Subject: Bench workstation for liquid-liquid extraction

Hello,

We fit out an analytical laboratory that separates shaken two-phase samples by hand. We need an automated liquid-liquid extraction workstation for it, and expect to place about 40 a year at similar sites.

Samples of up to 20 mL come in vials of 22.5 x 75 mm, at least 30 to a batch. Each layer goes to its own container: ten square bottles (58 mm side, 109 mm high) and three larger ones (86 mm side, 150 mm high). Both layers may be colourless. No more than 1 mL may end up in the wrong place. Liquids are water, ethyl acetate and tetrahydrofuran. The machine rinses itself with water and two solvents from bottles beside it.

The head must cover at least 900 x 320 mm with 150 mm of lift, carry 0.1 kg, and cross the deck within 4 s. Labware must lift out without tools and return to its place. A vial track may later come in at either front corner, so keep the front, the sides and those corners open for 400 mm above the deck.

The machine with its hoses may take 1,400 x 750 mm of bench and 1,000 mm of height, and weigh 120 kg loaded. The bench is 1,100 mm deep. Please hold room at mid-deck for a clamping fixture, and add plain fixture plates and a hand terminal in front; their use isn't settled.

A 5 litre spill must stay in the machine and be drainable. Supply is 240 V, 50 Hz through an IEC C14 inlet, 350 W at most. The room is ventilated and not an explosive zone. One failed contact in the emergency stop must not leave the motors live, and the head must not drop.

It's a mid-priced instrument: cost matters, but reliability comes first. We assume you have the usual instrument builder's shop and suppliers: machining, sheet metal, moulding, casting, printing, finishing and electronics.

Regards,
Projects, laboratory integration

## Design

**What the samples and the site ask**

The hard target is 1 mL in the wrong place, with layers that may look alike. The open front corners decide the frame. The worst mechanical case is the head at the front of its travel, far from whatever carries it. At 40 machines a year, no piece pays for a mould or a die.

**Decisions**

1. **Separate in a chamber on the head.** Drawing the layers straight from the vial is simpler. But in a bore of about 20.5 mm, 1 mL is only 3 mm of height, so the boundary would have to be found that closely in every vial. I draw the whole sample up, let it settle and push it out past a sensor, lower layer first. In the sensor's 2.4 mm bore, 1 mL is 221 mm long. A chamber fixed beside the pump also loses: about 2.7 m of 1.6 mm tube to the head holds 5.4 mL.

2. **Chamber and sensor.** The chamber is a glass tube of 30 mm bore with 51 mm between its end plugs: 707 mm² x 51 mm = 36 mL. Two ring electrodes sit outside a PTFE tube with a 0.4 mm wall and sense the dielectric step between water and solvent, so colour doesn't matter and no metal is wetted there. Between the lower electrode and the probe's tip lie 0.47 mL (21 mm of 2.4 mm bore, 6 mm of 2.5 and 91 mm of 2.2), which the control must count.

3. **The pump stays on the rear wall.** On the head it would need no long tube to the chamber. But the motors, valve and syringe alone weigh 0.8 kg, against about 1.6 kg for the whole lifted head. The 23 mm syringe moves 415 mm² x 60 mm = 24.9 mL, enough for 20 mL and an air gap. At 1 bar it needs 42 N; the drive gives 150 N. A six-port valve serves head, water, two solvents, air and waste.

4. **A C-shaped frame.** A front beam on posts would hold the arm at both ends, but its posts would stand in the corners kept for the vial track. So two 10 mm aluminium uprights at the rear carry a cross beam, and the arm reaches forward from it. Between the tray's rim and the hood, 486 mm stay open.

5. **X guide.** With the head forward, about 3 kg act 0.45 m from the rails and the arm's other 3.5 kg about 0.15 m: 18 N m. Two 15 mm rails 160 mm apart take this as about 110 N a rail, or 55 N a block. They lie on a 200 x 40 x 6 mm aluminium channel.

6. **Y arm.** It is 95 mm high and 20 mm thick, pocketed to a 7 mm web, which leaves 8 mm flanges (I = 895,000 mm⁴). Under 30 N at 460 mm it sags 0.02 mm. Its height comes from the rail, belt and motor that it carries.

7. **Drives.**

| Axis | Needed | Available |
|---|---|---|
| X | 6.5 kg x 3 m/s² = 20 N, plus friction | 38 N at 400 mm/s; 0.60 N m from a 1.2 N m motor |
| Y | 3 kg x 3 m/s² = 9 N, plus friction | 22 N at 300 mm/s; 0.21 N m from a 0.42 N m motor |
| Z | 1.7 kg x (9.8 + 1) m/s² = 18 N | 45 N at 80 mm/s |

 X and Y use toothed belts, with an idler that slides in for fitting and is drawn out by a jack screw. Z has a screw of 8 mm diameter and 8 mm lead. That is steep enough to run down by itself, so its motor has a power-off brake.

8. **A pinned deck in a drip tray.** Seventy-five 6 mm pins locate every carrier through 6.8 mm holes, so labware lifts off and returns. The rack holds 40 vials. Its wells lie toward the front, because the probe reaches only to y = 372; the rearmost wells are at 347.5 and the rearmost bottles at 370. The raised tip clears the tallest obstacle on the deck, the wash well, by 32 mm.

9. **Stopping safely.** Each of the stop button's two contacts holds one force-guided relay, and the relays' contacts lie in series in the motor supply. One welded contact leaves the other relay to cut it, and the controller then refuses to restart.

10. **Mid-deck and bench fixtures.** Since their use isn't settled, the clamp's jaws are screwed down and the bench plates are plain. They hold the room and can be remade cheaply.

**Making forty a year**

- **Laser and press brake:** steel base and hood, aluminium cabinet panels, stainless tray and carriers. Bends replace separate stiffeners.
- **Laser-cut plate, then a drilling jig:** uprights, pump plate and head column. One of each pair of dowels enters a slot in the milled mate, so the jig's scatter in their spacing doesn't matter.
- **Milled aluminium:** arm, carriages, belt jaws and head blocks, with inside corners that a cutter can reach.
- **Turned PTFE:** chamber ends, probe holder and wash well.
- **Milled polypropylene:** the vial rack.
- **Bought:** rails, belts, motors with encoders, syringe, valve, glass tube, power supply, PC and drain tap. The chamber's O-rings are FFKM, since ethyl acetate and tetrahydrofuran swell common rubbers.

**Leads and liquid lines**

The Y motor's leads run in a chain on a shelf over the beam. The head's five leads run in a conduit that arches over the open hood. The PTFE tube to the chamber is tied under that conduit and never enters the cabinet. The rear wall parts liquids from electronics.

The wash well drains into a steel cup on the left carrier, and from there through a PTFE hose of its own, which starts 20 mm above the full tray's level. If it emptied into the tray's drain hose, that hose could not be kept shut, and a spill would run out. The well's hose works by its fall alone, so the mouth of the waste can must lie below it.

The tray's drain hose is convoluted PTFE and leads under the base to a ball valve at the left, of stainless steel with PTFE seats. A soft hose with a clamp would be cheaper, but tetrahydrofuran attacks it. PTFE doesn't grip a hose tail by itself, so the hose has plain ends, each held by a stainless steel hose clamp. The tap stays shut; to drain a spill, a further length of the same hose is clamped on its outlet and led to a can below the bench.

**Assembly and service**

1. Weld and coat the base; fit feet and uprights.
2. Build the X beam as a unit and dowel it between the uprights.
3. Hang the arm, then the Z unit, then the leak-tested head.
4. Slide in the rear wall with its pump, then the electronics tray, both from behind, and shim them.
5. Lay in the drip tray and screw the deck onto sealed spacers.
6. Lay leads and tubes, close the cabinet, fit the hood.
7. Set the carriers on their pins, push the drain tap into its hose, clamp the hose at both ends and teach the positions.

Eight screws free the back cover for service. The X belt is tensioned through a hole in the left side.

**Check against the brief**

| Target | Verdict |
|---|---|
| Bench 1,400 x 750 mm | Not yet shown: about 1,265 x 650 mm with hoses, the head parked and neither light curtains nor the mains plug at the rear, for which 135 mm of width and 100 mm of depth are left; how far the conduit swings out with the head at the right end is to be tested |
| Bench 1,100 mm deep | Not yet shown with the light curtains: under 935 mm with the front pieces and the terminal's cord, which the curtains may push forward by 165 mm at most, less the depth of the mains plug |
| Height 1,000 mm | 868 mm at the head's elbow; the conduit's arch at mid-travel is to be tested |
| 120 kg loaded | Met by estimate: 95 kg, and about 10 kg of liquids and glassware |
| Cover 900 x 320 x 150 mm | Met: 1,000 x 355 x 170 mm |
| Cross the deck in 4 s | Met by calculation: 1,000/400 + 0.4/3 = 2.6 s |
| Carry 0.1 kg | Met: see the Z drive |
| 30 vials, 10 and 3 bottles | Met: 40, 10 and 3, all within reach |
| Labware out without tools | Met: it lifts off the pins, the left carrier only with the head raised, since the probe parks in it, and together with its waste hose, whose end is first drawn from the can |
| Open for 400 mm | Met by the frame: 486 mm. The moving head hangs into this space, and five liquid lines leave low at the left, toward the rear. Z can drive the steel probe into a hand there with about 77 N, its peak of 60 N and the head's weight, so light curtains at the front and sides, with no post in the front corners, no liquid line in their beams and a way to blank those that a later vial track crosses, must cut the motors through the stop relays. How far out they stand depends on the stopping time, still to be measured, and may cost bench width and depth |
| 20 mL samples | Met: 24.9 mL stroke, 36 mL chamber |
| 1 mL misplaced | To be tested on the site's samples: how late the sensor answers, and how much of the lower layer clings in the chamber |
| Rinse with water and two solvents | Met: one port each |
| Resist the liquids | Met in the sample's path, which is of PTFE, glass, 316 steel and FFKM with an ETFE ferrule, except at the tube fittings: their ferrules are of PEEK, which tetrahydrofuran can swell, and must be changed to ETFE; see below for spills |
| 5 L spill | Met by calculation: up to the tray's rear edge there are 1,188 x 436.5 x 14 mm = 7.26 L, and less 1.53 L for the deck this leaves 5.7 L, on a level bench with the drain tap shut. The tap lets it out |
| 240 V, 350 W | Met: a C14 inlet, and 8 A x 24 V = 192 W, which leaves 158 W for the supply's losses |
| Stop with one failed contact; no drop | Motors: met by the circuit. Head: not yet shown; the brake must hold at least 1.7 kg x 9.8 m/s² x 8 mm/2π = 0.02 N m, and its torque has still to be specified. Both are to be tested |
| Cost | Not costed: prices of the bought parts and the shop's hours at 40 a year must be added up before release |
| Reliability first | Not yet shown: the life of the valve, syringe, belts and conduit has to be worked out from the sites' yearly batches, and tested |

**Weak spots**

- An open channel is weak in twist, so the arm's tip drops most at mid-travel. The arm's own section is open too, and the head hangs beside it, so the probe also swings sideways, most at the front. Taught positions absorb this; both are to be measured.
- The X buffers should stop the arm in an estimated 3.4 mm. The belt's jaw meets a wheel flange about 4 mm after they touch. That is too close for an estimate, so it stays open: the stop must be tried at full speed and peak force before release, and if the jaw touches, it must be shortened or the buffers made harder.
- The tray's eight screw seals have FFKM lips, like the chamber's O-rings, at a higher price, since ethyl acetate and tetrahydrofuran swell FKM. Spills must be drained soon, and the seals inspected. The outer ABS bands must not be wiped with these solvents either, and the polypropylene rack stands drips of them but not soaking.
- An ordinary relay fits the stop relays' holes. The order code, the legend on the board and inspection must keep it out.

The light curtains are missing from the model that follows, so nothing yet guards a hand from the moving head. Their distance, from the measured stopping time, and places for them clear of the front corners and the liquid lines have to be worked out. I won't release the machine for building until they are in.

design.py (build123d, millimetres) builds the pieces and their assembly, and ends with product, the parts list, where each made piece names the folder of its shop programs. Its other words: bodies: what moves as one, the first standing still; joins: how the copies of a body hold; joints: a tree, each at 0 in the pose drawn; couples: gears, screws, belts and cables; cables: drawn only; order: each copy with the way it comes from, and how far; show: about six seconds of the product at work; beside: lies by the product; yearly: how many are made in a year; spec: the ratings, loads, sizes and flows of such a product; drives: what moves each axis; tools: tool points with their payload. Part 1 of 5:

FILE: design.py
"""Liquid-liquid extraction workstation: a three-axis gantry with a settling chamber, a phase sensor and a syringe pump."""
import math
from itertools import product as combinations

from build123d import *


LEFT, RIGHT, FRONT, BACK, DOWN, UP = (-1, 0, 0), (1, 0, 0), (0, -1, 0), (0, 1, 0), (0, 0, -1), (0, 0, 1)


def grid(x, y, z):
    """All points from the given coordinates, each a number or several."""
    return list(combinations(*[v if isinstance(v, (list, tuple)) else (v,) for v in (x, y, z)]))


def both(middle, half):
    return middle - half, middle + half


def row(first, pitch, count):
    return [first + pitch * k for k in range(count)]


def shifted(points, way, by):
    return [tuple(p + w * by for p, w in zip(point, way)) for point in points]


def opposite(way):
    return tuple(-w for w in way)


# Standard parts
PITCH = {3: 0.5, 4: 0.7, 5: 0.8, 6: 1, 6.35: 0.907, 10: 1.5, 12: 1.75, 16: 1.5}  # 6.35 is the 1/4-28 UNF fluid port
CLEAR = {3: 3.4, 4: 4.5, 5: 5.5, 6: 6.6, 10: 11, 16: 16.5}  # clearance holes
CAP_HEAD = {3: 5.5, 4: 7, 5: 8.5}  # ISO 4762
BUTTON_HEAD = {3: 5.7, 4: 7.6, 5: 9.5, 6: 10.5}  # ISO 7380
SUNK_HEAD = {4: 8.96, 6: 13.44}  # ISO 10642
NUT = {4: (7, 3.2), 10: (16, 8.4)}  # ISO 4032: across flats, height
BONDED_SEAL, GROMMET = (4.9, 8.6, 1), (14, 18, 23)
LOCK_WASHER = (4.1, 7.6, 0.9)  # DIN 127 B, M4
CLINCH = {3: (4.2, 6.3, 1.5), 4: (5.4, 7.9, 2)}  # shank, body, height
LEAD_IN = 0.5
EDGE_BREAK = 0.3  # milled outlines are chamfered so much; laser-cut metal blanks are tumbled or brushed to it before they are bent and coated
SLOT_PLAY, SLOT_RUN = 0.03, 2  # of two dowels, one goes into a hole and one into a slot: its play across, and its run along

# Base: a welded frame of folded channels on six feet
BASE_X, BASE_Y, BASE_Z, BASE_T = 598, (4, 610), (26, 114), 2
BASE_MID = sum(BASE_Z) / 2
RAIL_FLANGE, MEMBER_FLANGE, RELIEF = 45, 60, 3
MEMBERS = (-BASE_X, -242, 54)  # webs of the cross members; a fourth is turned over at the right end
MEMBER_NUT = 43  # from a web to the deck's screws
FOOT_X, FOOT_IN, FOOT_D, FOOT_H, FOOT_STUD = (-545, 80, 545), 24, 32, 14, 30
FEET = grid(FOOT_X, (BASE_Y[0] + FOOT_IN, BASE_Y[1] - FOOT_IN), BASE_Z[0])
STOP_X, STOP_Z, STOP_HOLE, STOP_SURROUND, LEGEND_T = -485, 60, 22.3, 46, 1.5  # IEC 60947-5-1 panel hole

# Deck: a drip tray with a hemmed rim, and a pinned plate on spacers in it
WIDTH, TRAY_Y, RIM_Z, SHEET, HEM = 1200, (0, 444), 140, 1.5, 11
TRAY_WALL, CORNER_BAR = 3 * SHEET, 4  # the walls' outer faces from the rim's edge; a square bar is welded into each corner
CORNER_BARS = grid(both(0, WIDTH / 2 - TRAY_WALL - CORNER_BAR / 2), (TRAY_WALL + CORNER_BAR / 2, TRAY_Y[1] - CORNER_BAR / 2), BASE_Z[1])
DECK_X, DECK_Y, DECK_T, DECK_SPACER = 592, (8, 441), 3, 10
SPACER_FLATS, SPACER_STUD, SPACER_DEEP = 8, 8, 7  # the spacers are screwed into the base and stay there when the deck comes out
DECK_GAP = DECK_SPACER + BONDED_SEAL[2]  # a steel ring with a rubber lip under each spacer shuts the screw's hole in the tray
DECK_Z = BASE_Z[1] + SHEET + DECK_GAP + DECK_T
PIN_X, PIN_Y, PIN_D, PIN_H, PIN_HOLE = row(-532, 74, 15), row(45, 95, 5), 6, 12, 6.8
PIN_SHANK, PIN_KNURL, PIN_HEAD = 6.5, (6.7, 1), (8.2, 0.3)  # self-clinching pilot pins, pressed in from below: a knurl under the head bites into the hole
PINS = grid(PIN_X, PIN_Y, DECK_Z)
DECK_SCREW_Y = (70, 425)
DECK_SCREWS = grid([x + MEMBER_NUT for x in MEMBERS] + [BASE_X - MEMBER_NUT], DECK_SCREW_Y, DECK_Z)
DRAINS, DRAIN_D = grid([x + 8 for x in PIN_X], 17, DECK_Z), 6

HEAD_X, HEAD_Y = -502, 322  # the probe's axis
WASH_D, WASH_Z, WASH_BORE, WASH_DEEP = 20, (184, 284), 17, 94
WASH_SPIGOT, WASH_OUTFALL, WASH_ORIFICE, STAND_BORE = (14.8, 20), 4, 2.5, 15  # it stands in a steel cup on the left carrier
SPOUT_Z, SPOUT_D, SPOUT_BORE, SPOUT_L, SPOUT_BARB, SPOUT_SEAT = DECK_Z + 23, 8, 6, 24, (8.8, 4), 1.5  # the cup's outlet, for an 8 mm hose
TAIL_AT, TAIL_D, TAIL_BORE, TAIL_L, TAIL_COLLAR, TAIL_BARB = (HEAD_X, HEAD_Y, BASE_Z[1]), 16, 13, 30, (22, 3), (17.5, 6)  # for a 16 mm hose
TAP_AT, TAP_TAIL, TAP_BODY, TAP_BORE = (-581, HEAD_Y, 12), 22, (36, 24), 10  # a ball valve at the hose's end, on the bench at the left

# Cabinet
TOP_Z, WALL_Y, WALL_TOP, WALL_SIDE, WALL_SHELF, TOP_LIP = 816, 445, 570, 25, 54, 16
SIDE_X, SIDE_T = 586, 10  # inner face and thickness of the uprights
SHIM, SHIM_T = 16, 1  # the wall and the electronics tray go in with this gap a side; a slotted shim fills it at each screw
WALL_X = SIDE_X - SHIM_T
REAR_Y = BASE_Y[1] - BASE_T  # the cabinet's depth
TONGUE_Y, TONGUE_Z = (448, 562), 32  # an upright's foot inside the base
UPRIGHT_SCREW_Y, UPRIGHT_SCREW_Z = (465, 545), both(BASE_MID, 22)
WALL_SCREW_Y, WALL_SCREW_Z = 460, (200, 370, 545)
TOP_SCREWS = grid(both(0, SIDE_X + SIDE_T / 2), (470, 585), TOP_Z)
BACK_Z, BACK_SCREW_Z = 215, (245, 425, 605, 785)
BACK_SCREWS = grid(both(0, SIDE_X + SIDE_T / 2), REAR_Y + SHEET, BACK_SCREW_Z)
VENT, VENT_X, VENT_Z = (5, 60), row(-132, 12, 23), 480

# Hood and the raised fascia panels
HOOD_Y, HOOD_Z, HOOD_T, HOOD_RETURN = -30, 626, 2, 22
HOOD_SLOPE = (7, 26)  # the lower front leans back by so much over this height
HOOD_SCREW_Y, HOOD_SCREW_Z = (470, 585), (645, 797)
BAND_X, BAND_H, BAND_T, BAND_SIDE = 588, 76, 4, 425
HOOD_BAND_Z, BASE_BAND_Z, BAND_INSET = 697, 65, 10

# X axis
X_RANGE = (-30, 970)
BEAM_Y, BEAM_Z, BEAM_H, BEAM_D, BEAM_T, SEAT = 500, 680, 200, 40, 6, 0.5
BEAM_X, BEAM_TOP = SIDE_X - 0.5, BEAM_Z + BEAM_H / 2  # the end blocks set the span, not the saw
RAIL_15 = dict(w=15, h=15, waist=11, pitch=60, hole=4.5, head=7.5, sink=5.3, top=28, gap=4.3, wide=34, long=61.4, steel=39.4, along=26, across=26, m=4, deep=5)
RAIL_12 = dict(w=12, h=8, waist=10, pitch=25, hole=3.5, head=6, sink=4.5, top=13, gap=3, wide=27, long=34.7, steel=21.7, along=15, across=20, m=3, deep=3.5)
X_RAIL_L, X_RAIL_Z, X_RAIL_Y = 1160, both(BEAM_Z, 80), BEAM_Y + SEAT
X_SEAT_W, X_SEAT_Z = RAIL_15["w"] + 1, (X_RAIL_Z[0] + 0.5, X_RAIL_Z[1] - 0.5)  # each rail lies against the outer shoulder of its seat
END_BLOCK, END_SCREW_Y = (20, 120), BEAM_Y + 23
END_SCREW_Z, END_DOWEL_Z, END_FRONT_Z = both(BEAM_Z, 45), both(BEAM_Z, 15), both(BEAM_Z, 30)
END_DOWEL_D, END_DOWELS = 8, grid(SIDE_X, END_SCREW_Y, END_DOWEL_Z)
SLED_X, SLED_W, SLED_T = -470, 140, 10
SLED_BACK = X_RAIL_Y - RAIL_15["top"]
SLED_FRONT = SLED_BACK - SLED_T
X_BLOCK_X = both(SLED_X, 32)
NEMA_23 = dict(side=56.4, bolts=47.14, pilot=38.1, boss=1.6, shaft=6.35, flat=5.85, corner=4)
NEMA_17 = dict(side=42.3, bolts=31, pilot=22, boss=2, shaft=5, flat=4.5, corner=4.5)
X_MOTOR_L, Y_MOTOR_L, Z_MOTOR_L, ENCODER_H, ENCODER_BORE, BRAKE_H = 56, 40, 34, 8, 6, 14
HTD_5 = dict(pitch=5, wide=15, back=1.2, land=0.57, depth=1.9, root=1.5, tip=0.8, groove=3.3, face=17, flange=36, rim=1.5, hub=23, hub_l=6, screw=4)
HTD_3 = dict(pitch=3, wide=6, back=0.8, land=0.38, depth=1.14, root=0.9, tip=0.5, groove=2, face=7.5, flange=21.5, rim=1, hub=14, hub_l=7.5, screw=3)
PULLEY_TEETH = 20
X_MOTOR_X, X_BELT_TEETH, X_BELT_Y, X_SHAFT = 535, 450, 488, 30
X_IDLER_X = X_MOTOR_X - (X_BELT_TEETH - PULLEY_TEETH) * HTD_5["pitch"] / 2
X_BEARING, Y_BEARING = (5, 16, 5), (3, 10, 4)  # 625 and 623
X_SHOULDER, Y_SHOULDER = (13, 5), (8, 1.5)  # bore and length of the shoulder behind the idlers' bearings
X_SPACER_FOOT, Y_SPACER_FOOT = (12, 6), (10, 2)
BEARING_PRESS = 0.014  # N7: the idlers' bores are so much under the outer rings
# An idler's screw goes into a block behind the web. It slides in to let the belt over the flanges, and a jack screw draws it out.
# Each run is set to 35 N on X and 18 N on Y, which keeps within the motors' 75 N and 28 N at 20 mm.
X_TENSION = dict(slack=20, take_up=5, length=20, thick=12, screw=5, jack=4, rise=8)
Y_TENSION = dict(slack=14, take_up=2, length=9, thick=10, screw=3, jack=3, rise=7.5)
JACK_SINK, KEY_HOLE = 14, 7.5  # the X jack's head lies in the end block, and is reached through the upright and the hood
BELT_SQUEEZE = 0.2  # a keeper, screwed down on its jaw, presses the belt's back by so much
X_JAW_X = X_MOTOR_X - 201.5 * HTD_5["pitch"]
X_JAW = dict(length=30, height=11, foot=7.5, strap=4, seat_screws=5, clamp_screws=11)
X_BUFFER, SMALL_BUFFER = (15, 15, 8), (10, 8, 6)  # diameter, height, stud
BUFFER_CORE, BUFFER_FLANGE, BUFFER_KEY = 5, 2, 2.5  # the small buffers are met from the side, so each is a sleeve on a flanged steel pin
SWITCH, BUSH_HOLE = (18, 8, 10), 9  # a home switch, and the hole for a cable bush

# The Y motor's leads run in a cable chain, which lies on its side on a shelf over the beam
CHAIN_W, CHAIN_R, CHAIN_END, CHAIN_BOLTS = 15, 38, (14, 34, 3), (-20, -29)  # an end piece: body, length, foot; its screws
LEDGE_X, LEDGE_Y, LEDGE_LIP, LEDGE_Z = 584, 598, 15, BEAM_TOP + SHEET
LEDGE_SCREWS = grid(row(-560, 280, 3), 530, LEDGE_Z) + [(574, 512, LEDGE_Z)]
MOVING_END_AT = (-445, 510, 798)
FIXED_END_AT = (30, MOVING_END_AT[1] + 2 * CHAIN_R, LEDGE_Z)
TOW_W, TOW_Z, CHAIN_GROMMET = 28, 742, (-35, 582, LEDGE_Z)

# Y axis
Y_RANGE = (-305, 50)
ARM_X, ARM_T, ARM_TIP, ARM_Z, ARM_WEB = -452, 20, -20, (645, 740), 7
ARM_POCKETS, ARM_POCKET, ARM_CORNER = row(35.5, 105, 4), (99, 79), 7
MOTOR_POCKET, MOTOR_CORNER, ARM_MOTOR_WEB, Y_SHAFT = 44, 5.5, 8, 20
Y_RAIL_L, Y_RAIL_Y, Y_RAIL_Z = 440, 220, 667
Y_MOTOR_Y, Y_BELT_TEETH, Y_BELT_X, Y_BELT_Z = 438, 317, -459.5, 703
Y_IDLER_Y = Y_MOTOR_Y - (Y_BELT_TEETH - PULLEY_TEETH) * HTD_3["pitch"] / 2
Y_JAW_Y = Y_MOTOR_Y - 37 * HTD_3["pitch"]
Y_JAW = dict(length=27, height=8, foot=7, strap=3, seat_screws=4.5, clamp_screws=10)
JAW_POCKET, JAW_POCKET_DEEP, JAW_POCKET_CORNER = (35, 16), 5, 3.5  # in the carriage
Y_BLOCK_Y = (324, 361)
PLATE_RIGHT = ARM_X - RAIL_12["top"]
PLATE_LEFT, PLATE_Y, PLATE_Z, PLATE_LEG = PLATE_RIGHT - 10, (305, 386), (497, 768), 38
BUFFER_ASIDE = 12  # the buffers stand beside the rails, where they meet the blocks' end caps

# Z axis
Z_RANGE = (-45, 125)
COLUMN_W, COLUMN_Y, COLUMN_Z = 48, (342, 348), (286, 636)
SCREW_Y, Z_RAIL_L, Z_RAIL_Z, Z_SCREW_L = 362, 250, 630, 200
SLIDER_Z, SLIDER_H, SLIDER_T = 592, 80, 27
SLIDER_RIGHT = PLATE_LEFT - RAIL_12["top"]
Z_BLOCK_Z = both(SLIDER_Z, 19)
COLUMN_DOWEL_D, COLUMN_DOWEL_DEEP = 5, 6.5  # they are pressed into the column, and have their seats in the slider
MOUNT_T, MOUNT_HALF = 8, 22
LEAD_D, Z_LEAD, PUMP_LEAD = 8, 8, 2  # Tr8 screws
LEAD_NUT = dict(flange=22, t=3.5, barrel=10.2, long=13.5, circle=16)
BRACKET_Y, BRACKET_Z, BRACKET_REACH = (302, 338), (745, 828), 42
HEAD_ELBOW, TOP_ELBOW = (-486, 320, BRACKET_Z[1]), (20, 560, TOP_Z)
ELBOW_RISE, ELBOW_REACH, CONDUIT_D = 28, 26, 15.8

# Head
BLOCK_W, CLAMP_SCREW_X, SENSOR_SCREW_X = 44, 15.5, 17
NOSE_R, NOSE_BLEND = 10, 10.5  # the sensor block's front swells between its screws
SENSOR_Z, CLAMP_Z = (COLUMN_Z[0], 334), (440, 484)
SENSOR_SCREW_Z, CLAMP_SCREW_Z = 303, 470
GLASS_D, GLASS_BORE, GLASS_Z, GLASS_BEVEL = 34, 30, (366, 437), 0.7
STEM_D, SPIGOT_PLAY, CAP_SPIGOT, OUTLET_FOOT, OUTLET_SPIGOT = 16, 0.2, 8, 12, 12
O_RING, GROOVE_D, GROOVE_W = (26.5, 2), 26.6, 2.8  # squeezed 15%
BORE, TUBE_D, TUBE_BORE, TUBE_HOLE = 2.5, 3.2, 2.4, 3.3  # 1/8 inch PTFE tube, thin-walled in the sensor so that the electrodes lie close to the liquid
PORT, PORT_DEEP, FERRULE, FITTING_HEAD = 6.35, 8, (5, 3), (8, 10)  # 1/4-28 flat-bottom port: the fitting's ferrule seals on its floor
OUTLET_PORT, NECK_STUB, NECK_FLATS, NECK_HEX = 12, 6, 8, 4  # the steel neck carries the chamber, and is the nut of the sensor tube's upper ferrule
NECK_CONE, CONE_ANGLE, FERRULE_TIP = 4.6, 60, 3.6  # as in a flangeless nut, a cone in the neck's end closes the ferrule's nose on the tube
HOLDER_M, HOLDER_THREAD, HUB_D, HUB_L = 12, 10, 14, 12  # a union between the sensor tube and the probe
STACK_D, ELECTRODE_D, ELECTRODE_L, SPACER_L = 10, 8, 6, 3
STACK_Z, STACK_L = SENSOR_Z[0] + HOLDER_THREAD + FITTING_HEAD[1], 3 * SPACER_L + 2 * ELECTRODE_L
STACK_BORE_DEEP = STACK_Z + STACK_L + 0.5 - SENSOR_Z[0]
ELECTRODE_Z = row(STACK_Z + SPACER_L, SPACER_L + ELECTRODE_L, 2)
SENSOR_TUBE_Z = (SENSOR_Z[0] + HOLDER_THREAD - PORT_DEEP, GLASS_Z[0] - OUTLET_FOOT + OUTLET_PORT)
PROBE_BORE, PROBE_BEVEL, PROBE_Z = 2.2, 20, (191, SENSOR_Z[0] - HUB_L + PORT_DEEP)  # 1/8 inch cannula
PROBE_SLANT = TUBE_D / 2 * math.tan(math.radians(PROBE_BEVEL))
AMP, AMP_Z, AMP_GAP, AMP_BOLTS, AMP_PLUG = (22, 38), 314, 3, [(6, 14.5), (0, -14.5)], (-5, 15.5)  # amplifier board on the column, inside the sensor block
AMP_PINS, AMP_PIN_HOLE = [(0, z + ELECTRODE_L / 2 - AMP_Z) for z in ELECTRODE_Z], 1  # a spring pin presses on each electrode
AMP_POCKET, AMP_POCKET_DEEP, AMP_POCKET_CORNER, CONTACT_HOLE, LEAD_GROOVE = (23, 50), 11, 3.5, 4, (4, 3.5)

# Syringe pump, let into the rear wall
PUMP_RANGE = (-10, 50)
PUMP_X, PUMP_W, PUMP_Z, PUMP_T = -467, 86, (228, 496), 5
PUMP_FACE = WALL_Y - PUMP_T
PUMP_WINDOW, PUMP_SLOT, PUMP_SLOT_Z = (70, 242), 14, (254, 344)
PUMP_SCREW_Y, GUIDE_X, GUIDE_D, GUIDE_PLAY, GUIDE_SEAT, PUMP_SCREW_L = 472, both(PUMP_X, 25), 8, 0.03, 5, 100
FOOT_BLOCK_Z, MOTOR_BLOCK_Z, PUMP_BLOCK_W, PUMP_BLOCK_BACK = (242, 252), (352, 362), 68, 495
PUSHER_Z, PUSHER_D, PUSHER_ARM, PUSHER_NOSE, BUSH = (266, 291), 28, 12, 415, (8, 12, 12)
SYRINGE_Y, SYRINGE_D, SYRINGE_BORE, SYRINGE_Z = 423, 28, 23, (350, 428)  # 25 mL in 60 mm
VALVE_Z, VALVE_D, VALVE_L, PLUG_D, PORT_PLANE = 458, 34, 35.5, 12, 28
LINER_D, VALVE_PILOT, VALVE_EARS, VALVE_BOLTS = 20, 2.5, (52, 12, 4), 22  # its metal body has a pilot in the motor's bore, and two ears
PORT_ANGLES, HEAD_PORT = row(-112.5, 45, 6), 2  # from the top: water, waste, head, air, two solvents

# Electronics on a tray in the cabinet's foot
SHELF_Y, SHELF_Z, SHELF_RIM = 449, BASE_Z[1] + SHEET, (15, 50, 116)  # front, ends, rear
SHELF_SCREW_Y, SHELF_SCREW_Z = (490, 560), 155
AXES = ("pump", "valve", "z", "y", "x")
DRIVER, DRIVER_X, DRIVER_Y, DRIVER_SOCKETS = (55, 86, 22), row(-385, 66, len(AXES)), 510, (-22, 0, 22)
BOARD, BOARD_AT, BOARD_T, BOARD_HOLES, STANDOFF = (170, 110), (0, 510), 1.6, (row(-80, 80, 3), both(0, 50)), 8
RELAY, RELAY_ROWS, RELAY_PINS, RELAY_HOLE = (29, 12.4, 25), 7.5, (0, 15, 20, 25), 1.5  # Finder 50.12; in each row the coil, opening, common and closing pin
PLUGS = {  # the middles of the motion board's connectors
    **{axis: (-64, y) for axis, y in zip(AXES, row(32, -19, 5))},
    **{f"{axis} home": (x, -47) for axis, x in zip(("x", "y", "z", "pump"), row(-50, 13, 4))},
    "valve home": (12, -47), "sensor": (28, -47), "pc": (44, -47), "stop": (60, -47), "brake": (-30, 20), "fan": (74, 14), "supply": (76, 30),
}
PC, PC_X = (150, 110, 45), 180
SUPPLY, SUPPLY_AT = (215, 115, 30), (390, 520)
FAN, FAN_BOLTS, FAN_AT = (80, 25), 71.5, (0, REAR_Y - SHEET, 168)
INLET_AT, INLET_CUT = (545, REAR_Y, 185), (27.5, 47.5)  # IEC 60320 C14
GROMMET_AT = (-440, 480, SHELF_Z)
EARTHS = {  # flush studs: the head's place, the way that the stud points, the sheet, and the ways of its terminals
    "inlet": ((550, 535, BASE_Z[1]), UP, SHEET, [FRONT]),
    "star": ((-500, 540, BASE_Z[1]), UP, SHEET, [FRONT, BACK, RIGHT]),
    "wall": ((-545, WALL_Y, 175), BACK, SHEET, [RIGHT]),
    "cover": ((-500, REAR_Y + SHEET, 290), FRONT, SHEET, [DOWN]),
    "base": ((-440, BASE_Y[1], 70), FRONT, BASE_T, [RIGHT]),
}
LUG_T, CLIP_RISE = 0.8, 6.5
RIGHT_CLIPS, LEFT_CLIPS = grid(SIDE_X, 590, (330, 520, 700)), grid(-SIDE_X, 565, (260, 560))
WALL_CLIPS, TOP_CLIPS, CARRIAGE_CLIP = [(-545, WALL_Y, 492), (-570, WALL_Y, 545)], grid((-450, -150), 500, TOP_Z), (PLATE_LEFT, 313, 735)  # for the head's tube

# Labware on the deck: x, y, heights of the front wall, rear wall and sides, front lip
CARRIERS = {
    "Left carrier": ((-590, -477), (14, 440), 32, 16, 12, 0),
    "Rack carrier": ((-473, -351), (26, 437), 95, 97, 22, 12),
    "Large bottle carrier": ((-102, 6), (30, 342), 14, 60, 12, 0),
    "Spare carrier": ((9, 109), (30, 440), 38, 92, 12, 14),
    "Small bottle carrier": ((120, 296), (30, 440), 20, 20, 16, 0),
    "Dark carrier": ((299, 386), (18, 440), 55, 32, 30, 0),
    "Right carrier": ((392, 588), (30, 440), 52, 12, 12, 16),
}
CARRIER_FLOOR, DARK_CORNER = DECK_Z + SHEET, 10
STAY_W, STAY_FOOT, STAY_LIP, LOW_STAY, TALL_STAY = 92, 26, 14, 62, 112
LOW_STAY_AT, TALL_STAYS_AT = (-531, 84), [(59, 52), (470, 152)]
POST_D, POST_STUB, CARRIER_POST, PLATE_POST, STATION_POST_D, STATION_POST = 14, 8, 112, 74, 10, 42
CARRIER_POSTS = {"Left carrier": (-534, 292), "Right carrier": (452, 396)}
RACK, RACK_AT, WELL_D, WELL_DEEP, WELLS, WELL_PITCH = (115, 402, 93), (-412, 232), 24, 72, (4, 10), (27.5, 33)  # for 20 mL vials, 22.5 x 75
WELLS_Y = 199  # the wells lie toward the front, all within the probe's reach
RACK_CUT, RACK_KEY = 20, (10, 12)  # the rack's cut corner passes a tab on its carrier, so it goes in one way round only
LARGE_BOTTLE, SMALL_BOTTLE = (86, 118, 70, 150), (58, 82, 50, 109)  # side, shoulder, neck, height
LARGE_BOTTLES = grid(-42, [y + 47.5 for y in PIN_Y[:3]], CARRIER_FLOOR)  # they only receive: solvents come through the valve
SMALL_BOTTLES = grid((168, 241), row(78, 73, 5), CARRIER_FLOOR)  # closed up, so that the probe reaches the rearmost pair
NEST_PLAY = 2  # each stands in an opening of a plate on its carrier

SLAB = 12  # plates that sit over the pins
STATION_X, STATION_Y, STATION_STEP, STATION_Z = (-345, -108), (14, 390), (-261, 100), DECK_Z + SLAB
STATION_WINDOW = ((-285, -140), (255, 365))
COVER_X, COVER_Y, COVER_STEP, COVER_T, COVER_GAP = (-342, -118), (228, 375), (-270, 245), 4, 40
COMB_X, COMB = row(-328, 22, 3), (14, 45)
COVER_HOLES = [(x, 298) for x in (-319, -307, -269)] + [(x, 330) for x in row(-232, 43, 3)] + [(x, 262) for x in (-237, -152, -142)] + [(-190, 246)]
COVER_SLIT_AT, COVER_SLIT = (-296, 334), (4, 70)
COVER_SCREWS = [(x, y, STATION_Z + COVER_GAP + COVER_T) for x, y in ((-330, 362), (-128, 366), (-128, 240), (-258, 240))]
STATION_POST_AT = (-132, 340, STATION_Z + COVER_GAP + COVER_T)
BAR_X, BAR_Y, BAR_TONGUE, JAW_H = (-232, -110), (96, 158), ((-285, -232), (125, 150)), 20
JAW, JAW_X, JAW_Y = (30, 64), (-297, -265), 194
BAR_SCREWS, JAW_SCREWS = grid((-205, -135), 120, DECK_Z), grid(JAW_X, both(JAW_Y, 20), DECK_Z)
RAM_X, RAM_Y, RAM_D, RAM_RISE = (-208, -135), 200, 26, 20
RAM_SCREWS = grid((RAM_X[0] + 5, RAM_X[1] - 5), RAM_Y - 22, STATION_Z + 4)

TOOL_PLATE, TOOL_PLATE_AT, TOOL_PIN, DISC_AT, DISC = (195, 150), (-360, -103), (-444, -162, 0), (-288, -150, SLAB), (50, 8)
DISC_SCREWS = grid(DISC_AT[0] + 10, both(DISC_AT[1], 10), SLAB + DISC[1])
LINK, LINK_AT = (83, 24, 15, 3), (-380, -103, SLAB)  # centres, eye, neck, thickness
POST_PLATE, POST_PLATE_AT, PLATE_POSTS = (300, 82), (-88, -71), grid((-186, -6), -86, SLAB)
END_WALL, END_WALL_Y, POST_PLATE_HOLE = (100, 85), -68, (16, -100, SLAB)
END_WALL_X = POST_PLATE_AT[0] + POST_PLATE[0] / 2
END_WALL_SCREWS = grid(END_WALL_X + SLAB, both(POST_PLATE_AT[1], 25), SLAB / 2 + 1)
PIN_PLATE, PIN_PLATE_AT, PIN_BASE_T, PIN_OVERHANG = (305, 200), (252, -106), 8, 30
PLATE_PINS, OVERHANG_PINS = grid(row(150, 70, 4), -197, 0) + grid(108, row(-172, 50, 3), 0), grid(396, row(-114, 50, 3), PIN_BASE_T)
TERMINAL, TERMINAL_AT, TERMINAL_TURN = (190, 120, 32), (-52, -196, 0), -12
KEY_FIELD_Z, KNOB_AT, KNOB = TERMINAL[2] - 2, (-54, 46), (22, 18)
KEYS = [((-25, -28), (62, 19), 3), ((-36, 13), (42, 40), 3), ((-82, 16), (11, 42), 3), ((-7, 15), (9, 24), 3), ((-24, 47), (56, 14), 12)]  # middle, size, rise
TIP_BOX, TIP_BOX_AT = (116, 106, 60), (496, -60, 0)


# Hole patterns that two pieces share, each at the face on which the screws' heads bear
def rail_holes(rail, length):
    count = int((length - 12) // rail["pitch"]) + 1
    return row(-(count - 1) * rail["pitch"] / 2, rail["pitch"], count)


def pairs(middles, span):
    return [v for middle in middles for v in both(middle, span / 2)]


def pitch_radius(belt):
    return PULLEY_TEETH * belt["pitch"] / math.tau


def groove_depth(belt):
    return round(belt["depth"] + 0.1, 1)


def jaw_place(belt, z):
    """Height of the lands of a belt's upper run, on which its jaw's ribs end."""
    return round(z + pitch_radius(belt) - belt["land"], 1)


def jaw_screw_z(belt, jaw):
    return -(jaw["height"] + groove_depth(belt)) / 2


def keeper_levels(belt, jaw):
    """The keeper's foot, its face on the belt and its top, from the belt's lands."""
    face = round(belt["land"] + belt["back"] - BELT_SQUEEZE, 1)
    return -groove_depth(belt), face, face + jaw["strap"]


def idler_slot(idler, tension):
    """Its middle along the belt, and its size."""
    wide = CLEAR[tension["screw"]]
    return idler + (tension["slack"] - tension["take_up"]) / 2, (wide + tension["slack"] + tension["take_up"], wide)


X_RAIL_SCREWS = grid(rail_holes(RAIL_15, X_RAIL_L), X_RAIL_Y - RAIL_15["h"] + RAIL_15["sink"], X_RAIL_Z)
END_FRONT_SCREWS = grid(both(0, SIDE_X - END_BLOCK[0] / 2), BEAM_Y, END_FRONT_Z)
X_MOTOR_SCREWS = grid(both(X_MOTOR_X, NEMA_23["bolts"] / 2), BEAM_Y + BEAM_T + 5, both(BEAM_Z, NEMA_23["bolts"] / 2))
X_BLOCK_SCREWS = grid(pairs(X_BLOCK_X, RAIL_15["along"]), SLED_FRONT, pairs(X_RAIL_Z, RAIL_15["across"]))
X_JAW_Z = jaw_place(HTD_5, BEAM_Z)
X_JAW_SCREWS = grid(both(X_JAW_X, X_JAW["seat_screws"]), SLED_FRONT, X_JAW_Z + jaw_screw_z(HTD_5, X_JAW))
X_KEEPER_SCREWS = grid(both(X_JAW_X, X_JAW["clamp_screws"]), SLED_BACK + X_JAW["foot"] / 2, X_JAW_Z + keeper_levels(HTD_5, X_JAW)[2])
X_SLOT_X, X_SLOT = idler_slot(X_IDLER_X, X_TENSION)
X_JACK = (JACK_SINK - SIDE_X, BEAM_Y + BEAM_T + X_TENSION["thick"] / 2, BEAM_Z + X_TENSION["rise"])
TOW_SCREWS = grid(SLED_X, SLED_FRONT - HOOD_T, (TOW_Z + 8, TOW_Z + 26))
FIXED_END_HOLES, MOVING_END_HOLES = ([(x + bolt, y, z) for bolt in CHAIN_BOLTS] for x, y, z in (FIXED_END_AT, MOVING_END_AT))
LEDGE_GROMMETS = [CHAIN_GROMMET, (*TOP_ELBOW[:2], LEDGE_Z)]
X_SWITCH = (-540, BEAM_Y, X_RAIL_Z[0] + 24)
X_SWITCH_HOLE = (X_SWITCH[0] + 35, *X_SWITCH[1:])
ROOT_SCREWS = grid(ARM_X + ARM_T / 2, SLED_BACK, (ARM_Z[0] + 8, ARM_Z[1] - 8))
ROOT_DOWEL_D, ROOT_DOWELS = 5, [(ARM_X + 14, SLED_BACK, Y_RAIL_Z + 4), (ARM_X + 4.5, SLED_BACK, Y_BELT_Z + 6)]
Y_RAIL_SCREWS = grid(ARM_X - RAIL_12["h"] + RAIL_12["sink"], [Y_RAIL_Y + y for y in rail_holes(RAIL_12, Y_RAIL_L)], Y_RAIL_Z)
Y_MOTOR_SCREWS = grid(ARM_X, both(Y_MOTOR_Y, NEMA_17["bolts"] / 2), both(Y_BELT_Z, NEMA_17["bolts"] / 2))
Y_BUFFERS = [(ARM_X, Y_RAIL_Y - Y_RAIL_L / 2 - 6, Y_RAIL_Z + BUFFER_ASIDE), (ARM_X, 436, Y_RAIL_Z - BUFFER_ASIDE)]  # each meets a block 2.5 mm past the range's end
Y_SLOT_Y, Y_SLOT = idler_slot(Y_IDLER_Y, Y_TENSION)
Y_JACK = (ARM_X + ARM_WEB + Y_TENSION["thick"] / 2, ARM_TIP, Y_BELT_Z + Y_TENSION["rise"])
Y_SWITCH = (ARM_X, 385, Y_RAIL_Z + 19)
Y_SWITCH_HOLE, Y_BLOCK_SINK = (ARM_X, Y_SWITCH[1] - 27, Y_SWITCH[2]), 5
Y_BLOCK_SCREWS = grid(PLATE_LEFT + Y_BLOCK_SINK, pairs(Y_BLOCK_Y, RAIL_12["along"]), both(Y_RAIL_Z, RAIL_12["across"] / 2))
Y_JAW_X, Y_JAW_Z = PLATE_RIGHT - JAW_POCKET_DEEP, jaw_place(HTD_3, Y_BELT_Z)
JAW_POCKET_Z = Y_JAW_Z - Y_JAW["height"] - 0.2 + JAW_POCKET[1] / 2
Y_JAW_SCREWS = grid(PLATE_LEFT, both(Y_JAW_Y, Y_JAW["seat_screws"]), Y_JAW_Z + jaw_screw_z(HTD_3, Y_JAW))
Y_KEEPER_SCREWS = grid(Y_JAW_X + Y_JAW["foot"] / 2, both(Y_JAW_Y, Y_JAW["clamp_screws"]), Y_JAW_Z + keeper_levels(HTD_3, Y_JAW)[2])
Z_RAIL_SCREWS = grid(PLATE_LEFT - RAIL_12["h"] + RAIL_12["sink"], SCREW_Y, [Z_RAIL_Z + z for z in rail_holes(RAIL_12, Z_RAIL_L)])
Z_BUFFERS = grid(PLATE_LEFT, SCREW_Y + BUFFER_ASIDE, (503.5, 760.5))  # each meets a block 2 mm past the range's end
Z_SWITCH = (PLATE_LEFT, SCREW_Y + 19.5, 735)
MOUNT_SCREWS = grid(PLATE_LEFT + 5, (SCREW_Y - 14, SCREW_Y + 2), PLATE_Z[1] + MOUNT_T)
Z_MOTOR_SCREWS = grid(both(HEAD_X, NEMA_17["bolts"] / 2), both(SCREW_Y, NEMA_17["bolts"] / 2), PLATE_Z[1])
BRACKET_SCREWS = grid(PLATE_RIGHT + HOOD_T, (313, 329), BRACKET_Z[0] + 9)
Z_BLOCK_SCREWS = grid(SLIDER_RIGHT - SLIDER_T, both(SCREW_Y, RAIL_12["across"] / 2), pairs(Z_BLOCK_Z, RAIL_12["along"]))
NUT_SPAN = LEAD_NUT["circle"] / 2 * math.cos(math.radians(45))
Z_NUT_SCREWS = grid(both(HEAD_X, NUT_SPAN), both(SCREW_Y, NUT_SPAN), SLIDER_Z + SLIDER_H / 2 + LEAD_NUT["t"])
COLUMN_SCREWS, COLUMN_DOWELS = grid(both(HEAD_X, 8), COLUMN_Y[0], Z_BLOCK_Z), grid(HEAD_X, COLUMN_Y[0], Z_BLOCK_Z)
SLIDER_DOWELS = grid(HEAD_X, COLUMN_Y[1], Z_BLOCK_Z)
BLOCK_FRONT, BLOCK_SINK = 2 * HEAD_Y - COLUMN_Y[0], 5
SENSOR_SCREWS, CLAMP_SCREWS = (grid(both(HEAD_X, x), BLOCK_FRONT + BLOCK_SINK, z) for x, z in ((SENSOR_SCREW_X, SENSOR_SCREW_Z), (CLAMP_SCREW_X, CLAMP_SCREW_Z)))
CONTACT_HOLES = grid(HEAD_X, COLUMN_Y[0], [AMP_Z + z for _, z in AMP_PINS])
AMP_POCKET_Z, LEAD_X = AMP_Z - AMP[1] / 2 - 4 + AMP_POCKET[1] / 2, HEAD_X + AMP_PLUG[0]
AMP_SCREWS = [(HEAD_X + x, COLUMN_Y[0] - AMP_GAP - BOARD_T, AMP_Z + z) for x, z in AMP_BOLTS]
PUMP_SCREWS = grid(both(PUMP_X, 30), PUMP_FACE, (PUMP_Z[0] + 6, PUMP_Z[1] - 6))
FOOT_BLOCK_SCREWS, MOTOR_BLOCK_SCREWS = (grid(both(PUMP_X, 9), PUMP_FACE, sum(z) / 2) for z in (FOOT_BLOCK_Z, MOTOR_BLOCK_Z))
PUMP_MOTOR_SCREWS = grid(both(PUMP_X, NEMA_17["bolts"] / 2), both(PUMP_SCREW_Y, NEMA_17["bolts"] / 2), MOTOR_BLOCK_Z[0])
PUMP_NUT_SCREWS = grid(both(PUMP_X, NUT_SPAN), both(PUMP_SCREW_Y, NUT_SPAN), PUSHER_Z[1] + LEAD_NUT["t"])
VALVE_MOTOR_SCREWS = grid(both(PUMP_X, NEMA_17["bolts"] / 2), PUMP_FACE, both(VALVE_Z, NEMA_17["bolts"] / 2))
VALVE_SCREWS = grid(both(PUMP_X, VALVE_BOLTS), PUMP_FACE - VALVE_EARS[2], VALVE_Z)
GUIDE_SCREWS = grid(both(PUMP_X, (PUMP_BLOCK_W - GUIDE_PLAY) / 2), PUMP_SCREW_Y, sum(FOOT_BLOCK_Z) / 2)
PUMP_SWITCH = (PUMP_X + 13, WALL_Y, 333)
DRIVER_EAR, PC_EAR, PC_Y = 39, (PC[0] / 2 + 6, (510, 555)), REAR_Y - SHEET - PC[1] / 2
DRIVER_SCREWS = grid(DRIVER_X, both(DRIVER_Y, DRIVER_EAR), SHELF_Z + 2)
PC_SCREWS = grid(both(PC_X, PC_EAR[0]), PC_EAR[1], SHELF_Z + 2)
SUPPLY_BOLTS, SUPPLY_DEEP = (75, 25), 4  # a screw that enters the supply's base deeper can touch live parts
SUPPLY_SCREWS = grid(both(SUPPLY_AT[0], SUPPLY_BOLTS[0]), both(SUPPLY_AT[1], SUPPLY_BOLTS[1]), BASE_Z[1])
BOARD_Z = BASE_Z[1] + STANDOFF
BOARD_BOLTS = list(combinations(*BOARD_HOLES))
BOARD_SCREWS = [(BOARD_AT[0] + x, BOARD_AT[1] + y, BOARD_Z + BOARD_T) for x, y in BOARD_BOLTS]
FAN_SCREWS = grid(both(FAN_AT[0], FAN_BOLTS / 2), REAR_Y, both(FAN_AT[2], FAN_BOLTS / 2))

# The datum about which each piece is built
BASE_AT, DECK_AT, WALL_AT, HOOD_AT = Vector(0, 0, BASE_Z[0]), Vector(0, 0, DECK_Z), Vector(0, WALL_Y, BASE_Z[1]), Vector(0, HOOD_Y, HOOD_Z)
BEAM_AT, END_BLOCK_AT = Vector(0, BEAM_Y, BEAM_Z), Vector(SIDE_X, BEAM_Y, BEAM_Z)
SLED_AT, ARM_AT = Vector(SLED_X, SLED_BACK, BEAM_Z), Vector(ARM_X, SLED_FRONT, Y_RAIL_Z)
CARRIAGE_AT, SLIDER_AT, HEAD_AT = Vector(PLATE_LEFT, SCREW_Y, Z_RAIL_Z), Vector(HEAD_X, SCREW_Y, SLIDER_Z), Vector(HEAD_X, HEAD_Y, COLUMN_Z[0])
PUMP_AT, STATION_AT = Vector(PUMP_X, WALL_Y, PUMP_Z[0]), Vector(STATION_X[1], STATION_Y[0], DECK_Z)

AXIS_WAY = {"x": Vector(RIGHT), "y": Vector(BACK), "z": Vector(UP)}
ON, SUNK = (Align.CENTER, Align.CENTER, Align.MIN), (Align.CENTER, Align.CENTER, Align.MAX)


# Features, for use inside a BuildPart
def facing(point, way, x=None):
    return Location(Plane(origin=point, x_dir=x, z_dir=way))


def slab(xs, ys, zs, mode=Mode.ADD):
    with Locations((sum(xs) / 2, sum(ys) / 2, sum(zs) / 2)):
        Box(abs(xs[1] - xs[0]), abs(ys[1] - ys[0]), abs(zs[1] - zs[0]), mode=mode)


def across(axis, at):
    """The sketch plane square to an axis: its coordinates are y, z for "x"; x, z for "y"; x, y for "z"."""
    return {"x": Plane.YZ.offset(at), "y": Plane.XZ.offset(-at), "z": Plane.XY.offset(at)}[axis]


def stretch(sketch, axis, span, mode):
    add([Solid.extrude(face, AXIS_WAY[axis] * (span[1] - span[0])) for face in sketch.faces()], mode=mode)


def profile(axis, span, corners, mode=Mode.ADD):
    """An outline extruded along an axis; a corner's third number is its radius."""
    with BuildSketch(across(axis, span[0])) as outline:
        Polygon(*[c[:2] for c in corners], align=None)
        for corner in (c for c in corners if len(c) > 2 and c[2]):
            fillet(outline.vertices().sort_by_distance((*corner[:2], 0))[0], corner[2])
    stretch(outline.sketch, axis, span, mode)


def rounded(axis, span, middles, size, radius, mode=Mode.ADD):
    """Rounded rectangles or slots, extruded along an axis."""
    with BuildSketch(across(axis, span[0])) as outline:
        with Locations(*middles):
            if 2 * radius < min(size):
                RectangleRounded(*size, radius)
            else:
                SlotOverall(max(size), min(size), rotation=90 * (size[1] > size[0]))
    stretch(outline.sketch, axis, span, mode)


def folded(axis, span, corners, t, r=0):
    """Sheet folded along an axis, with an inside radius of one thickness. It lies to the left of the line through the corners; r rounds its free corners."""
    points = [Vector(*c) for c in corners]
    ways = [(b - a).normalized() for a, b in zip(points, points[1:])]
    sides = [Vector(-w.Y, w.X) for w in ways]
    with BuildSketch(across(axis, span[0])) as section:
        with BuildLine():
            for shift in (0, t):
                last = points[0] + sides[0] * shift
                for corner, a, b, m, n in zip(points[1:], ways, ways[1:], sides, sides[1:]):
                    radius = 2 * t if a.cross(b).Z > 0 else -t
                    start = corner - a * abs(radius) * math.tan(math.radians(a.get_angle(b)) / 2)
                    centre = start + m * radius
                    arc = [centre + side * (shift - radius) for side in (m, (m + n).normalized(), n)]
                    if (arc[0] - last).length > 1e-6:
                        Line(last, arc[0])
                    ThreePointArc(*arc)
                    last = arc[2]
                Line(last, points[-1] + sides[-1] * shift)
            Line(points[0], points[0] + sides[0] * t)
            Line(points[-1], points[-1] + sides[-1] * t)
        make_face()
    sheet = Solid.extrude(section.sketch.face(), AXIS_WAY[axis] * (span[1] - span[0]))
    if r:
        ends = [across(axis, at).from_local_coords(points[k] + sides[k] * t / 2) for at in span for k in (0, -1)]
        sheet = sheet.fillet(r, [sheet.edges().sort_by_distance(end)[0] for end in ends])
    add(sheet)


def rods(points, way, d, length):
    with Locations(*[facing(p, way) for p in points]):
        Cylinder(d / 2, length, align=ON)


def holes(points, out, d, depth):
    """Holes from the face that looks toward out."""
    with Locations(*[facing(p, out) for p in points]):
        Cylinder(d / 2, depth, align=SUNK, mode=Mode.SUBTRACT)


def countersinks(points, out, d, mouth, angle=90):
    with Locations(*[facing(p, out) for p in points]):
        Cone(d / 2, mouth / 2, (mouth - d) / 2 / math.tan(math.radians(angle / 2)), align=SUNK, mode=Mode.SUBTRACT)


def seats(points, out, d, depth):
    """Bores that locate something, with a lead-in."""
    holes(points, out, d, depth)
    countersinks(points, out, d, d + 2 * LEAD_IN)


def dowel_slot(point, out, d, depth):
    """An upright slot with a lead-in. It fits its dowel across, and leaves the distance to the other dowel free."""
    with BuildPart() as room:
        with BuildSketch():
            SlotCenterToCenter(SLOT_RUN, d + SLOT_PLAY)
        extrude(amount=-depth)
        with BuildSketch():
            SlotCenterToCenter(SLOT_RUN, d + SLOT_PLAY + 2 * LEAD_IN)
        extrude(amount=-LEAD_IN, taper=45)
    with Locations(facing(point, out, UP)):
        add(room.part, mode=Mode.SUBTRACT)


def sunk_holes(points, out, m, depth, clear=None):
    holes(points, out, clear or CLEAR[m], depth)
    countersinks(points, out, clear or CLEAR[m], SUNK_HEAD[m])


def blind_threads(points, out, m, depth):
    holes(points, out, m, depth)
    holes(points, out, round(m - PITCH[m], 1), depth + 3 * PITCH[m])


def earth_holes(*names):
    for point, way, t, _ in (EARTHS[name] for name in names):
        holes([point], opposite(way), 4, t)


def turned(half_section):
    """A round piece from its half section, as radius and height."""
    with BuildPart() as piece:
        with BuildSketch(Plane.XZ):
            Polygon(*half_section, align=None)
        revolve(axis=Axis.Z)
    return piece.part


def sleeve(bore, outside, length):
    with BuildPart() as piece:
        Cylinder(outside / 2, length, align=ON)
        Hole(bore / 2)
    return piece.part


# Base and deck
def base_rail(y, inward, stop):
    toe = y + inward * RAIL_FLANGE
    with BuildPart() as rail, Locations(-BASE_AT - Vector(0, y)):
        folded("x", both(0, BASE_X), [(toe, BASE_Z[1]), (y, BASE_Z[1]), (y, BASE_Z[0]), (toe, BASE_Z[0])][::inward], BASE_T)
        holes(grid(FOOT_X, y + inward * FOOT_IN, BASE_Z[0]), DOWN, CLEAR[10], BASE_T)
        if stop:
            holes([(STOP_X, y, STOP_Z)], FRONT, STOP_HOLE, BASE_T)
        else:
            earth_holes("base")
    return rail.part


def make_front_rail():
    return base_rail(BASE_Y[0], 1, True)


def make_rear_rail():
    return base_rail(BASE_Y[1], -1, False)


def make_cross_member():
    """The same above and below, so that it serves on either side."""
    half, inner, flat = (BASE_Z[1] - BASE_MID - k * BASE_T for k in range(3))
    start, end = BASE_Y[0] + RAIL_FLANGE + RELIEF, WALL_Y - 2
    with BuildPart() as member:
        folded("y", (start, end), [(MEMBER_FLANGE, half), (0, half), (0, -half), (MEMBER_FLANGE, -half)], BASE_T)
        slab((0, BASE_T), (BASE_Y[0] + BASE_T, REAR_Y), both(0, flat))
        for tongue in ((BASE_Y[0] + 2 * BASE_T, start - RELIEF), (end + RELIEF, REAR_Y - BASE_T)):  # these go between the rails' flanges
            slab((0, BASE_T), tongue, both(0, inner))
        holes(grid(MEMBER_NUT, DECK_SCREW_Y, half), UP, CLINCH[4][0], 2 * half)
        holes(grid(0, UPRIGHT_SCREW_Y, [z - BASE_MID for z in UPRIGHT_SCREW_Z]), LEFT, CLEAR[6], BASE_T)
    return member.part

def make_drip_tray():
    """Its rim is hemmed outward on three sides. With its corners and its drain welded in, it holds 7 L."""
    half, floor, wall, corner = WIDTH / 2, BASE_Z[1], TRAY_WALL, TRAY_WALL + CORNER_BAR
    rim = [(SHEET, RIM_Z - HEM), (SHEET, RIM_Z - SHEET), (wall, RIM_Z - SHEET), (wall, floor)]
    with BuildPart() as tray, Locations(-DECK_AT):
        folded("x", both(0, half - corner), [*rim, (TRAY_Y[1], floor), (TRAY_Y[1], DECK_Z)], SHEET)
        folded("y", (corner, TRAY_Y[1] - CORNER_BAR), [(a - half, z) for a, z in rim] + [(half - a, z) for a, z in rim[::-1]], SHEET)
        holes(shifted(DECK_SCREWS, DOWN, DECK_T + DECK_GAP), UP, CLEAR[4], SHEET)
        holes([TAIL_AT], DOWN, TAIL_D + 0.2, SHEET)
    return tray.part


def make_tray_corner():
    with BuildPart() as bar:
        Box(CORNER_BAR, CORNER_BAR, RIM_Z - BASE_Z[1], align=ON)
    return bar.part


TAIL_SECTION = [
    (TAIL_BORE / 2, -TAIL_L), (TAIL_D / 2 - 0.5, -TAIL_L), (TAIL_BARB[0] / 2, TAIL_BARB[1] - TAIL_L), (TAIL_BARB[0] / 2, TAIL_BARB[1] + 1 - TAIL_L), (TAIL_D / 2, TAIL_BARB[1] + 1 - TAIL_L),
    (TAIL_D / 2, -TAIL_COLLAR[1]), (TAIL_COLLAR[0] / 2, -TAIL_COLLAR[1]), (TAIL_COLLAR[0] / 2, 0), (TAIL_D / 2, 0), (TAIL_D / 2, SHEET), (TAIL_BORE / 2, SHEET),
]


def make_drain_tail():
    """It ends flush with the tray's floor."""
    return turned(TAIL_SECTION)


def make_deck():
    with BuildPart() as deck, Locations(-DECK_AT):
        rounded("z", (DECK_Z - DECK_T, DECK_Z), [(0, sum(DECK_Y) / 2)], (2 * DECK_X, DECK_Y[1] - DECK_Y[0]), 4)
        holes(PINS, UP, PIN_SHANK, DECK_T)
        holes(DRAINS, UP, DRAIN_D, DECK_T)

        sunk_holes(DECK_SCREWS, UP, 4, DECK_T, 4.8)
    return deck.part


def drill_point(d, bore):
    """Depth of the cone that a 118 degree drill leaves round a smaller hole."""
    return round(0.3 * (d - bore), 1)


WASH_H = WASH_Z[1] - WASH_Z[0]
WASH_SECTION = [
    (WASH_OUTFALL / 2, -WASH_SPIGOT[1]), (WASH_SPIGOT[0] / 2 - LEAD_IN, -WASH_SPIGOT[1]), (WASH_SPIGOT[0] / 2, LEAD_IN - WASH_SPIGOT[1]), (WASH_SPIGOT[0] / 2, 0), (WASH_D / 2, 0), (WASH_D / 2, WASH_H - LEAD_IN), (WASH_D / 2 - LEAD_IN, WASH_H),
    (WASH_BORE / 2, WASH_H), (WASH_BORE / 2, WASH_H - WASH_DEEP), (WASH_ORIFICE / 2, WASH_H - WASH_DEEP - drill_point(WASH_BORE, WASH_ORIFICE)), (WASH_ORIFICE / 2, drill_point(WASH_OUTFALL, WASH_ORIFICE) - 4), (WASH_OUTFALL / 2, -4),
]


def make_wash_well():
    """It lifts out of its stand for cleaning."""
    return turned(WASH_SECTION)


def make_wash_stand():
    """A cup whose floor and outlet lie above the full tray's level."""
    r, bore, height, spout = WASH_D / 2, STAND_BORE / 2, WASH_Z[0] - CARRIER_FLOOR, SPOUT_Z - CARRIER_FLOOR
    floor = spout - SPOUT_BORE / 2 + 0.5
    with BuildPart() as stand:
        add(turned([(0, 0), (r, 0), (r, height), (bore, height), (bore, floor), (0, floor)]))
        holes([(-r, 0, spout)], LEFT, SPOUT_BORE, r)
        holes([(-r, 0, spout)], LEFT, SPOUT_D + 0.2, SPOUT_SEAT)
    return stand.part


def make_wash_spout():
    """It is welded into the cup's side."""
    bore, r, (barb, nose) = SPOUT_BORE / 2, SPOUT_D / 2, SPOUT_BARB
    return turned([(bore, 0), (r, 0), (r, SPOUT_L - nose - 1), (barb / 2, SPOUT_L - nose - 1), (barb / 2, SPOUT_L - nose), (r - 0.4, SPOUT_L), (bore, SPOUT_L)])


# Cabinet and hood
def upright(side):
    out, x, top = (side, 0, 0), side * (SIDE_X + SIDE_T), TOP_Z - SHEET
    middle = side * (SIDE_X + SIDE_T / 2)
    with BuildPart() as plate, Locations(-WALL_AT - Vector(side * SIDE_X, 0)):
        profile("x", sorted((side * SIDE_X, x)), [(WALL_Y, top), (WALL_Y, BASE_Z[1]), (TONGUE_Y[0], BASE_Z[1]), (TONGUE_Y[0], TONGUE_Z, 4), (TONGUE_Y[1], TONGUE_Z, 4), (TONGUE_Y[1], BASE_Z[1]), (REAR_Y, BASE_Z[1]), (REAR_Y, top)])
        holes(grid(x, UPRIGHT_SCREW_Y, UPRIGHT_SCREW_Z), out, 6, SIDE_T)
        holes(grid(x, HOOD_SCREW_Y, HOOD_SCREW_Z), out, 5, SIDE_T)
        holes(grid(x, WALL_SCREW_Y, WALL_SCREW_Z) + grid(x, SHELF_SCREW_Y, SHELF_SCREW_Z) + [(x, SLED_BACK - SLED_T / 2, BEAM_Z)], out, 4, SIDE_T)
        sunk_holes(grid(x, END_SCREW_Y, END_SCREW_Z), out, 6, SIDE_T)
        seats(grid(x, END_SCREW_Y, END_DOWEL_Z), out, END_DOWEL_D, SIDE_T)
        blind_threads([(middle, y, top) for px, y, _ in TOP_SCREWS if px * side > 0], UP, 4, 10)
        blind_threads(grid(middle, REAR_Y, BACK_SCREW_Z), BACK, 4, 10)
        if out == LEFT:
            holes([(x, *X_JACK[1:])], out, KEY_HOLE, SIDE_T)
    return plate.part


def make_left_upright():
    return upright(-1)


def make_right_upright():
    return upright(1)


def make_rear_wall():
    corner = 2 * SHEET + 0.5
    with BuildPart() as wall, Locations(-WALL_AT):
        folded("z", (BASE_Z[1], WALL_TOP - corner), [(-WALL_X, WALL_Y + WALL_SIDE), (-WALL_X, WALL_Y), (WALL_X, WALL_Y), (WALL_X, WALL_Y + WALL_SIDE)], SHEET)
        folded("x", both(0, WALL_X - corner), [(WALL_Y + WALL_SHELF, WALL_TOP), (WALL_Y, WALL_TOP), (WALL_Y, BASE_Z[1])], SHEET)
        holes(grid(SIDE_X, WALL_SCREW_Y, WALL_SCREW_Z), RIGHT, CLEAR[4], 2 * SIDE_X)
        rounded("y", (WALL_Y, WALL_Y + SHEET), [(PUMP_X, sum(PUMP_Z) / 2)], PUMP_WINDOW, 1, Mode.SUBTRACT)
        holes(shifted(PUMP_SCREWS, BACK, PUMP_T), FRONT, CLINCH[3][0], SHEET)
        earth_holes("wall")
    return wall.part


def make_top_cover():
    lip, relief = TOP_Z - TOP_LIP, 2 * SHEET
    with BuildPart() as cover, Locations(-Vector(0, WALL_Y, TOP_Z)):
        folded("x", both(0, SIDE_X - 1), [(REAR_Y, lip), (REAR_Y, TOP_Z), (WALL_Y, TOP_Z), (WALL_Y, lip)], SHEET)
        slab(both(0, SIDE_X + SIDE_T), (WALL_Y + relief, REAR_Y - relief), (TOP_Z - SHEET, TOP_Z))
        holes(TOP_SCREWS, UP, CLEAR[4], SHEET)
        holes([TOP_ELBOW], UP, CLEAR[16], SHEET)
    return cover.part


def make_back_cover():
    span = (REAR_Y, REAR_Y + SHEET)
    with BuildPart() as cover, Locations(-Vector(0, REAR_Y, BACK_Z)):
        rounded("y", span, [(0, (BACK_Z + TOP_Z) / 2)], (2 * (SIDE_X + SIDE_T), TOP_Z - BACK_Z), 2)
        holes(BACK_SCREWS, BACK, CLEAR[4], SHEET)
        rounded("y", span, [(x, VENT_Z) for x in VENT_X], VENT, VENT[0] / 2, Mode.SUBTRACT)
        earth_holes("cover")
    return cover.part


def make_electronics_tray():
    floor, corner, rear = BASE_Z[1], 2 * SHEET + 0.5, (REAR_Y - SHEET, REAR_Y)
    with BuildPart() as tray, Locations(-WALL_AT):
        folded("x", both(0, WALL_X - corner), [(SHELF_Y, floor + SHELF_RIM[0]), (SHELF_Y, floor), (REAR_Y, floor), (REAR_Y, floor + SHELF_RIM[2])], SHEET)
        folded("y", (WALL_Y + WALL_SIDE + 2, REAR_Y - corner), [(-WALL_X, floor + SHELF_RIM[1]), (-WALL_X, floor), (WALL_X, floor), (WALL_X, floor + SHELF_RIM[1])], SHEET)
        holes(grid(SIDE_X, SHELF_SCREW_Y, SHELF_SCREW_Z), RIGHT, CLEAR[4], 2 * SIDE_X)
        holes(shifted(DRIVER_SCREWS + PC_SCREWS, DOWN, 2), UP, CLINCH[3][0], SHEET)
        holes(SUPPLY_SCREWS, DOWN, CLEAR[4], SHEET)
        holes([(x, y, floor) for x, y, _ in BOARD_SCREWS], DOWN, CLINCH[3][0], SHEET)
        earth_holes("inlet", "star")
        holes([GROMMET_AT], UP, GROMMET[1], SHEET)
        holes(FAN_SCREWS, BACK, CLEAR[4], SHEET)
        for x in row(-27, 9, 7):  # the fan's grille
            rounded("y", rear, [(FAN_AT[0] + x, FAN_AT[2])], (6, round(2 * math.sqrt(37**2 - x * x))), 3, Mode.SUBTRACT)
        rounded("y", rear, [(INLET_AT[0], INLET_AT[2])], INLET_CUT, 2, Mode.SUBTRACT)
        rounded("y", rear, [(PC_X, SHELF_Z + 26)], (PC[0] - 20, 24), 2, Mode.SUBTRACT)
    return tray.part


def make_hood_front():
    toe = HOOD_Y + HOOD_RETURN
    with BuildPart() as front, Locations(-HOOD_AT):
        folded("x", both(0, BASE_X), [(toe, TOP_Z), (HOOD_Y, TOP_Z), (HOOD_Y, HOOD_Z + HOOD_SLOPE[1]), (HOOD_Y + HOOD_SLOPE[0], HOOD_Z), (toe, HOOD_Z)], HOOD_T)
    return front.part
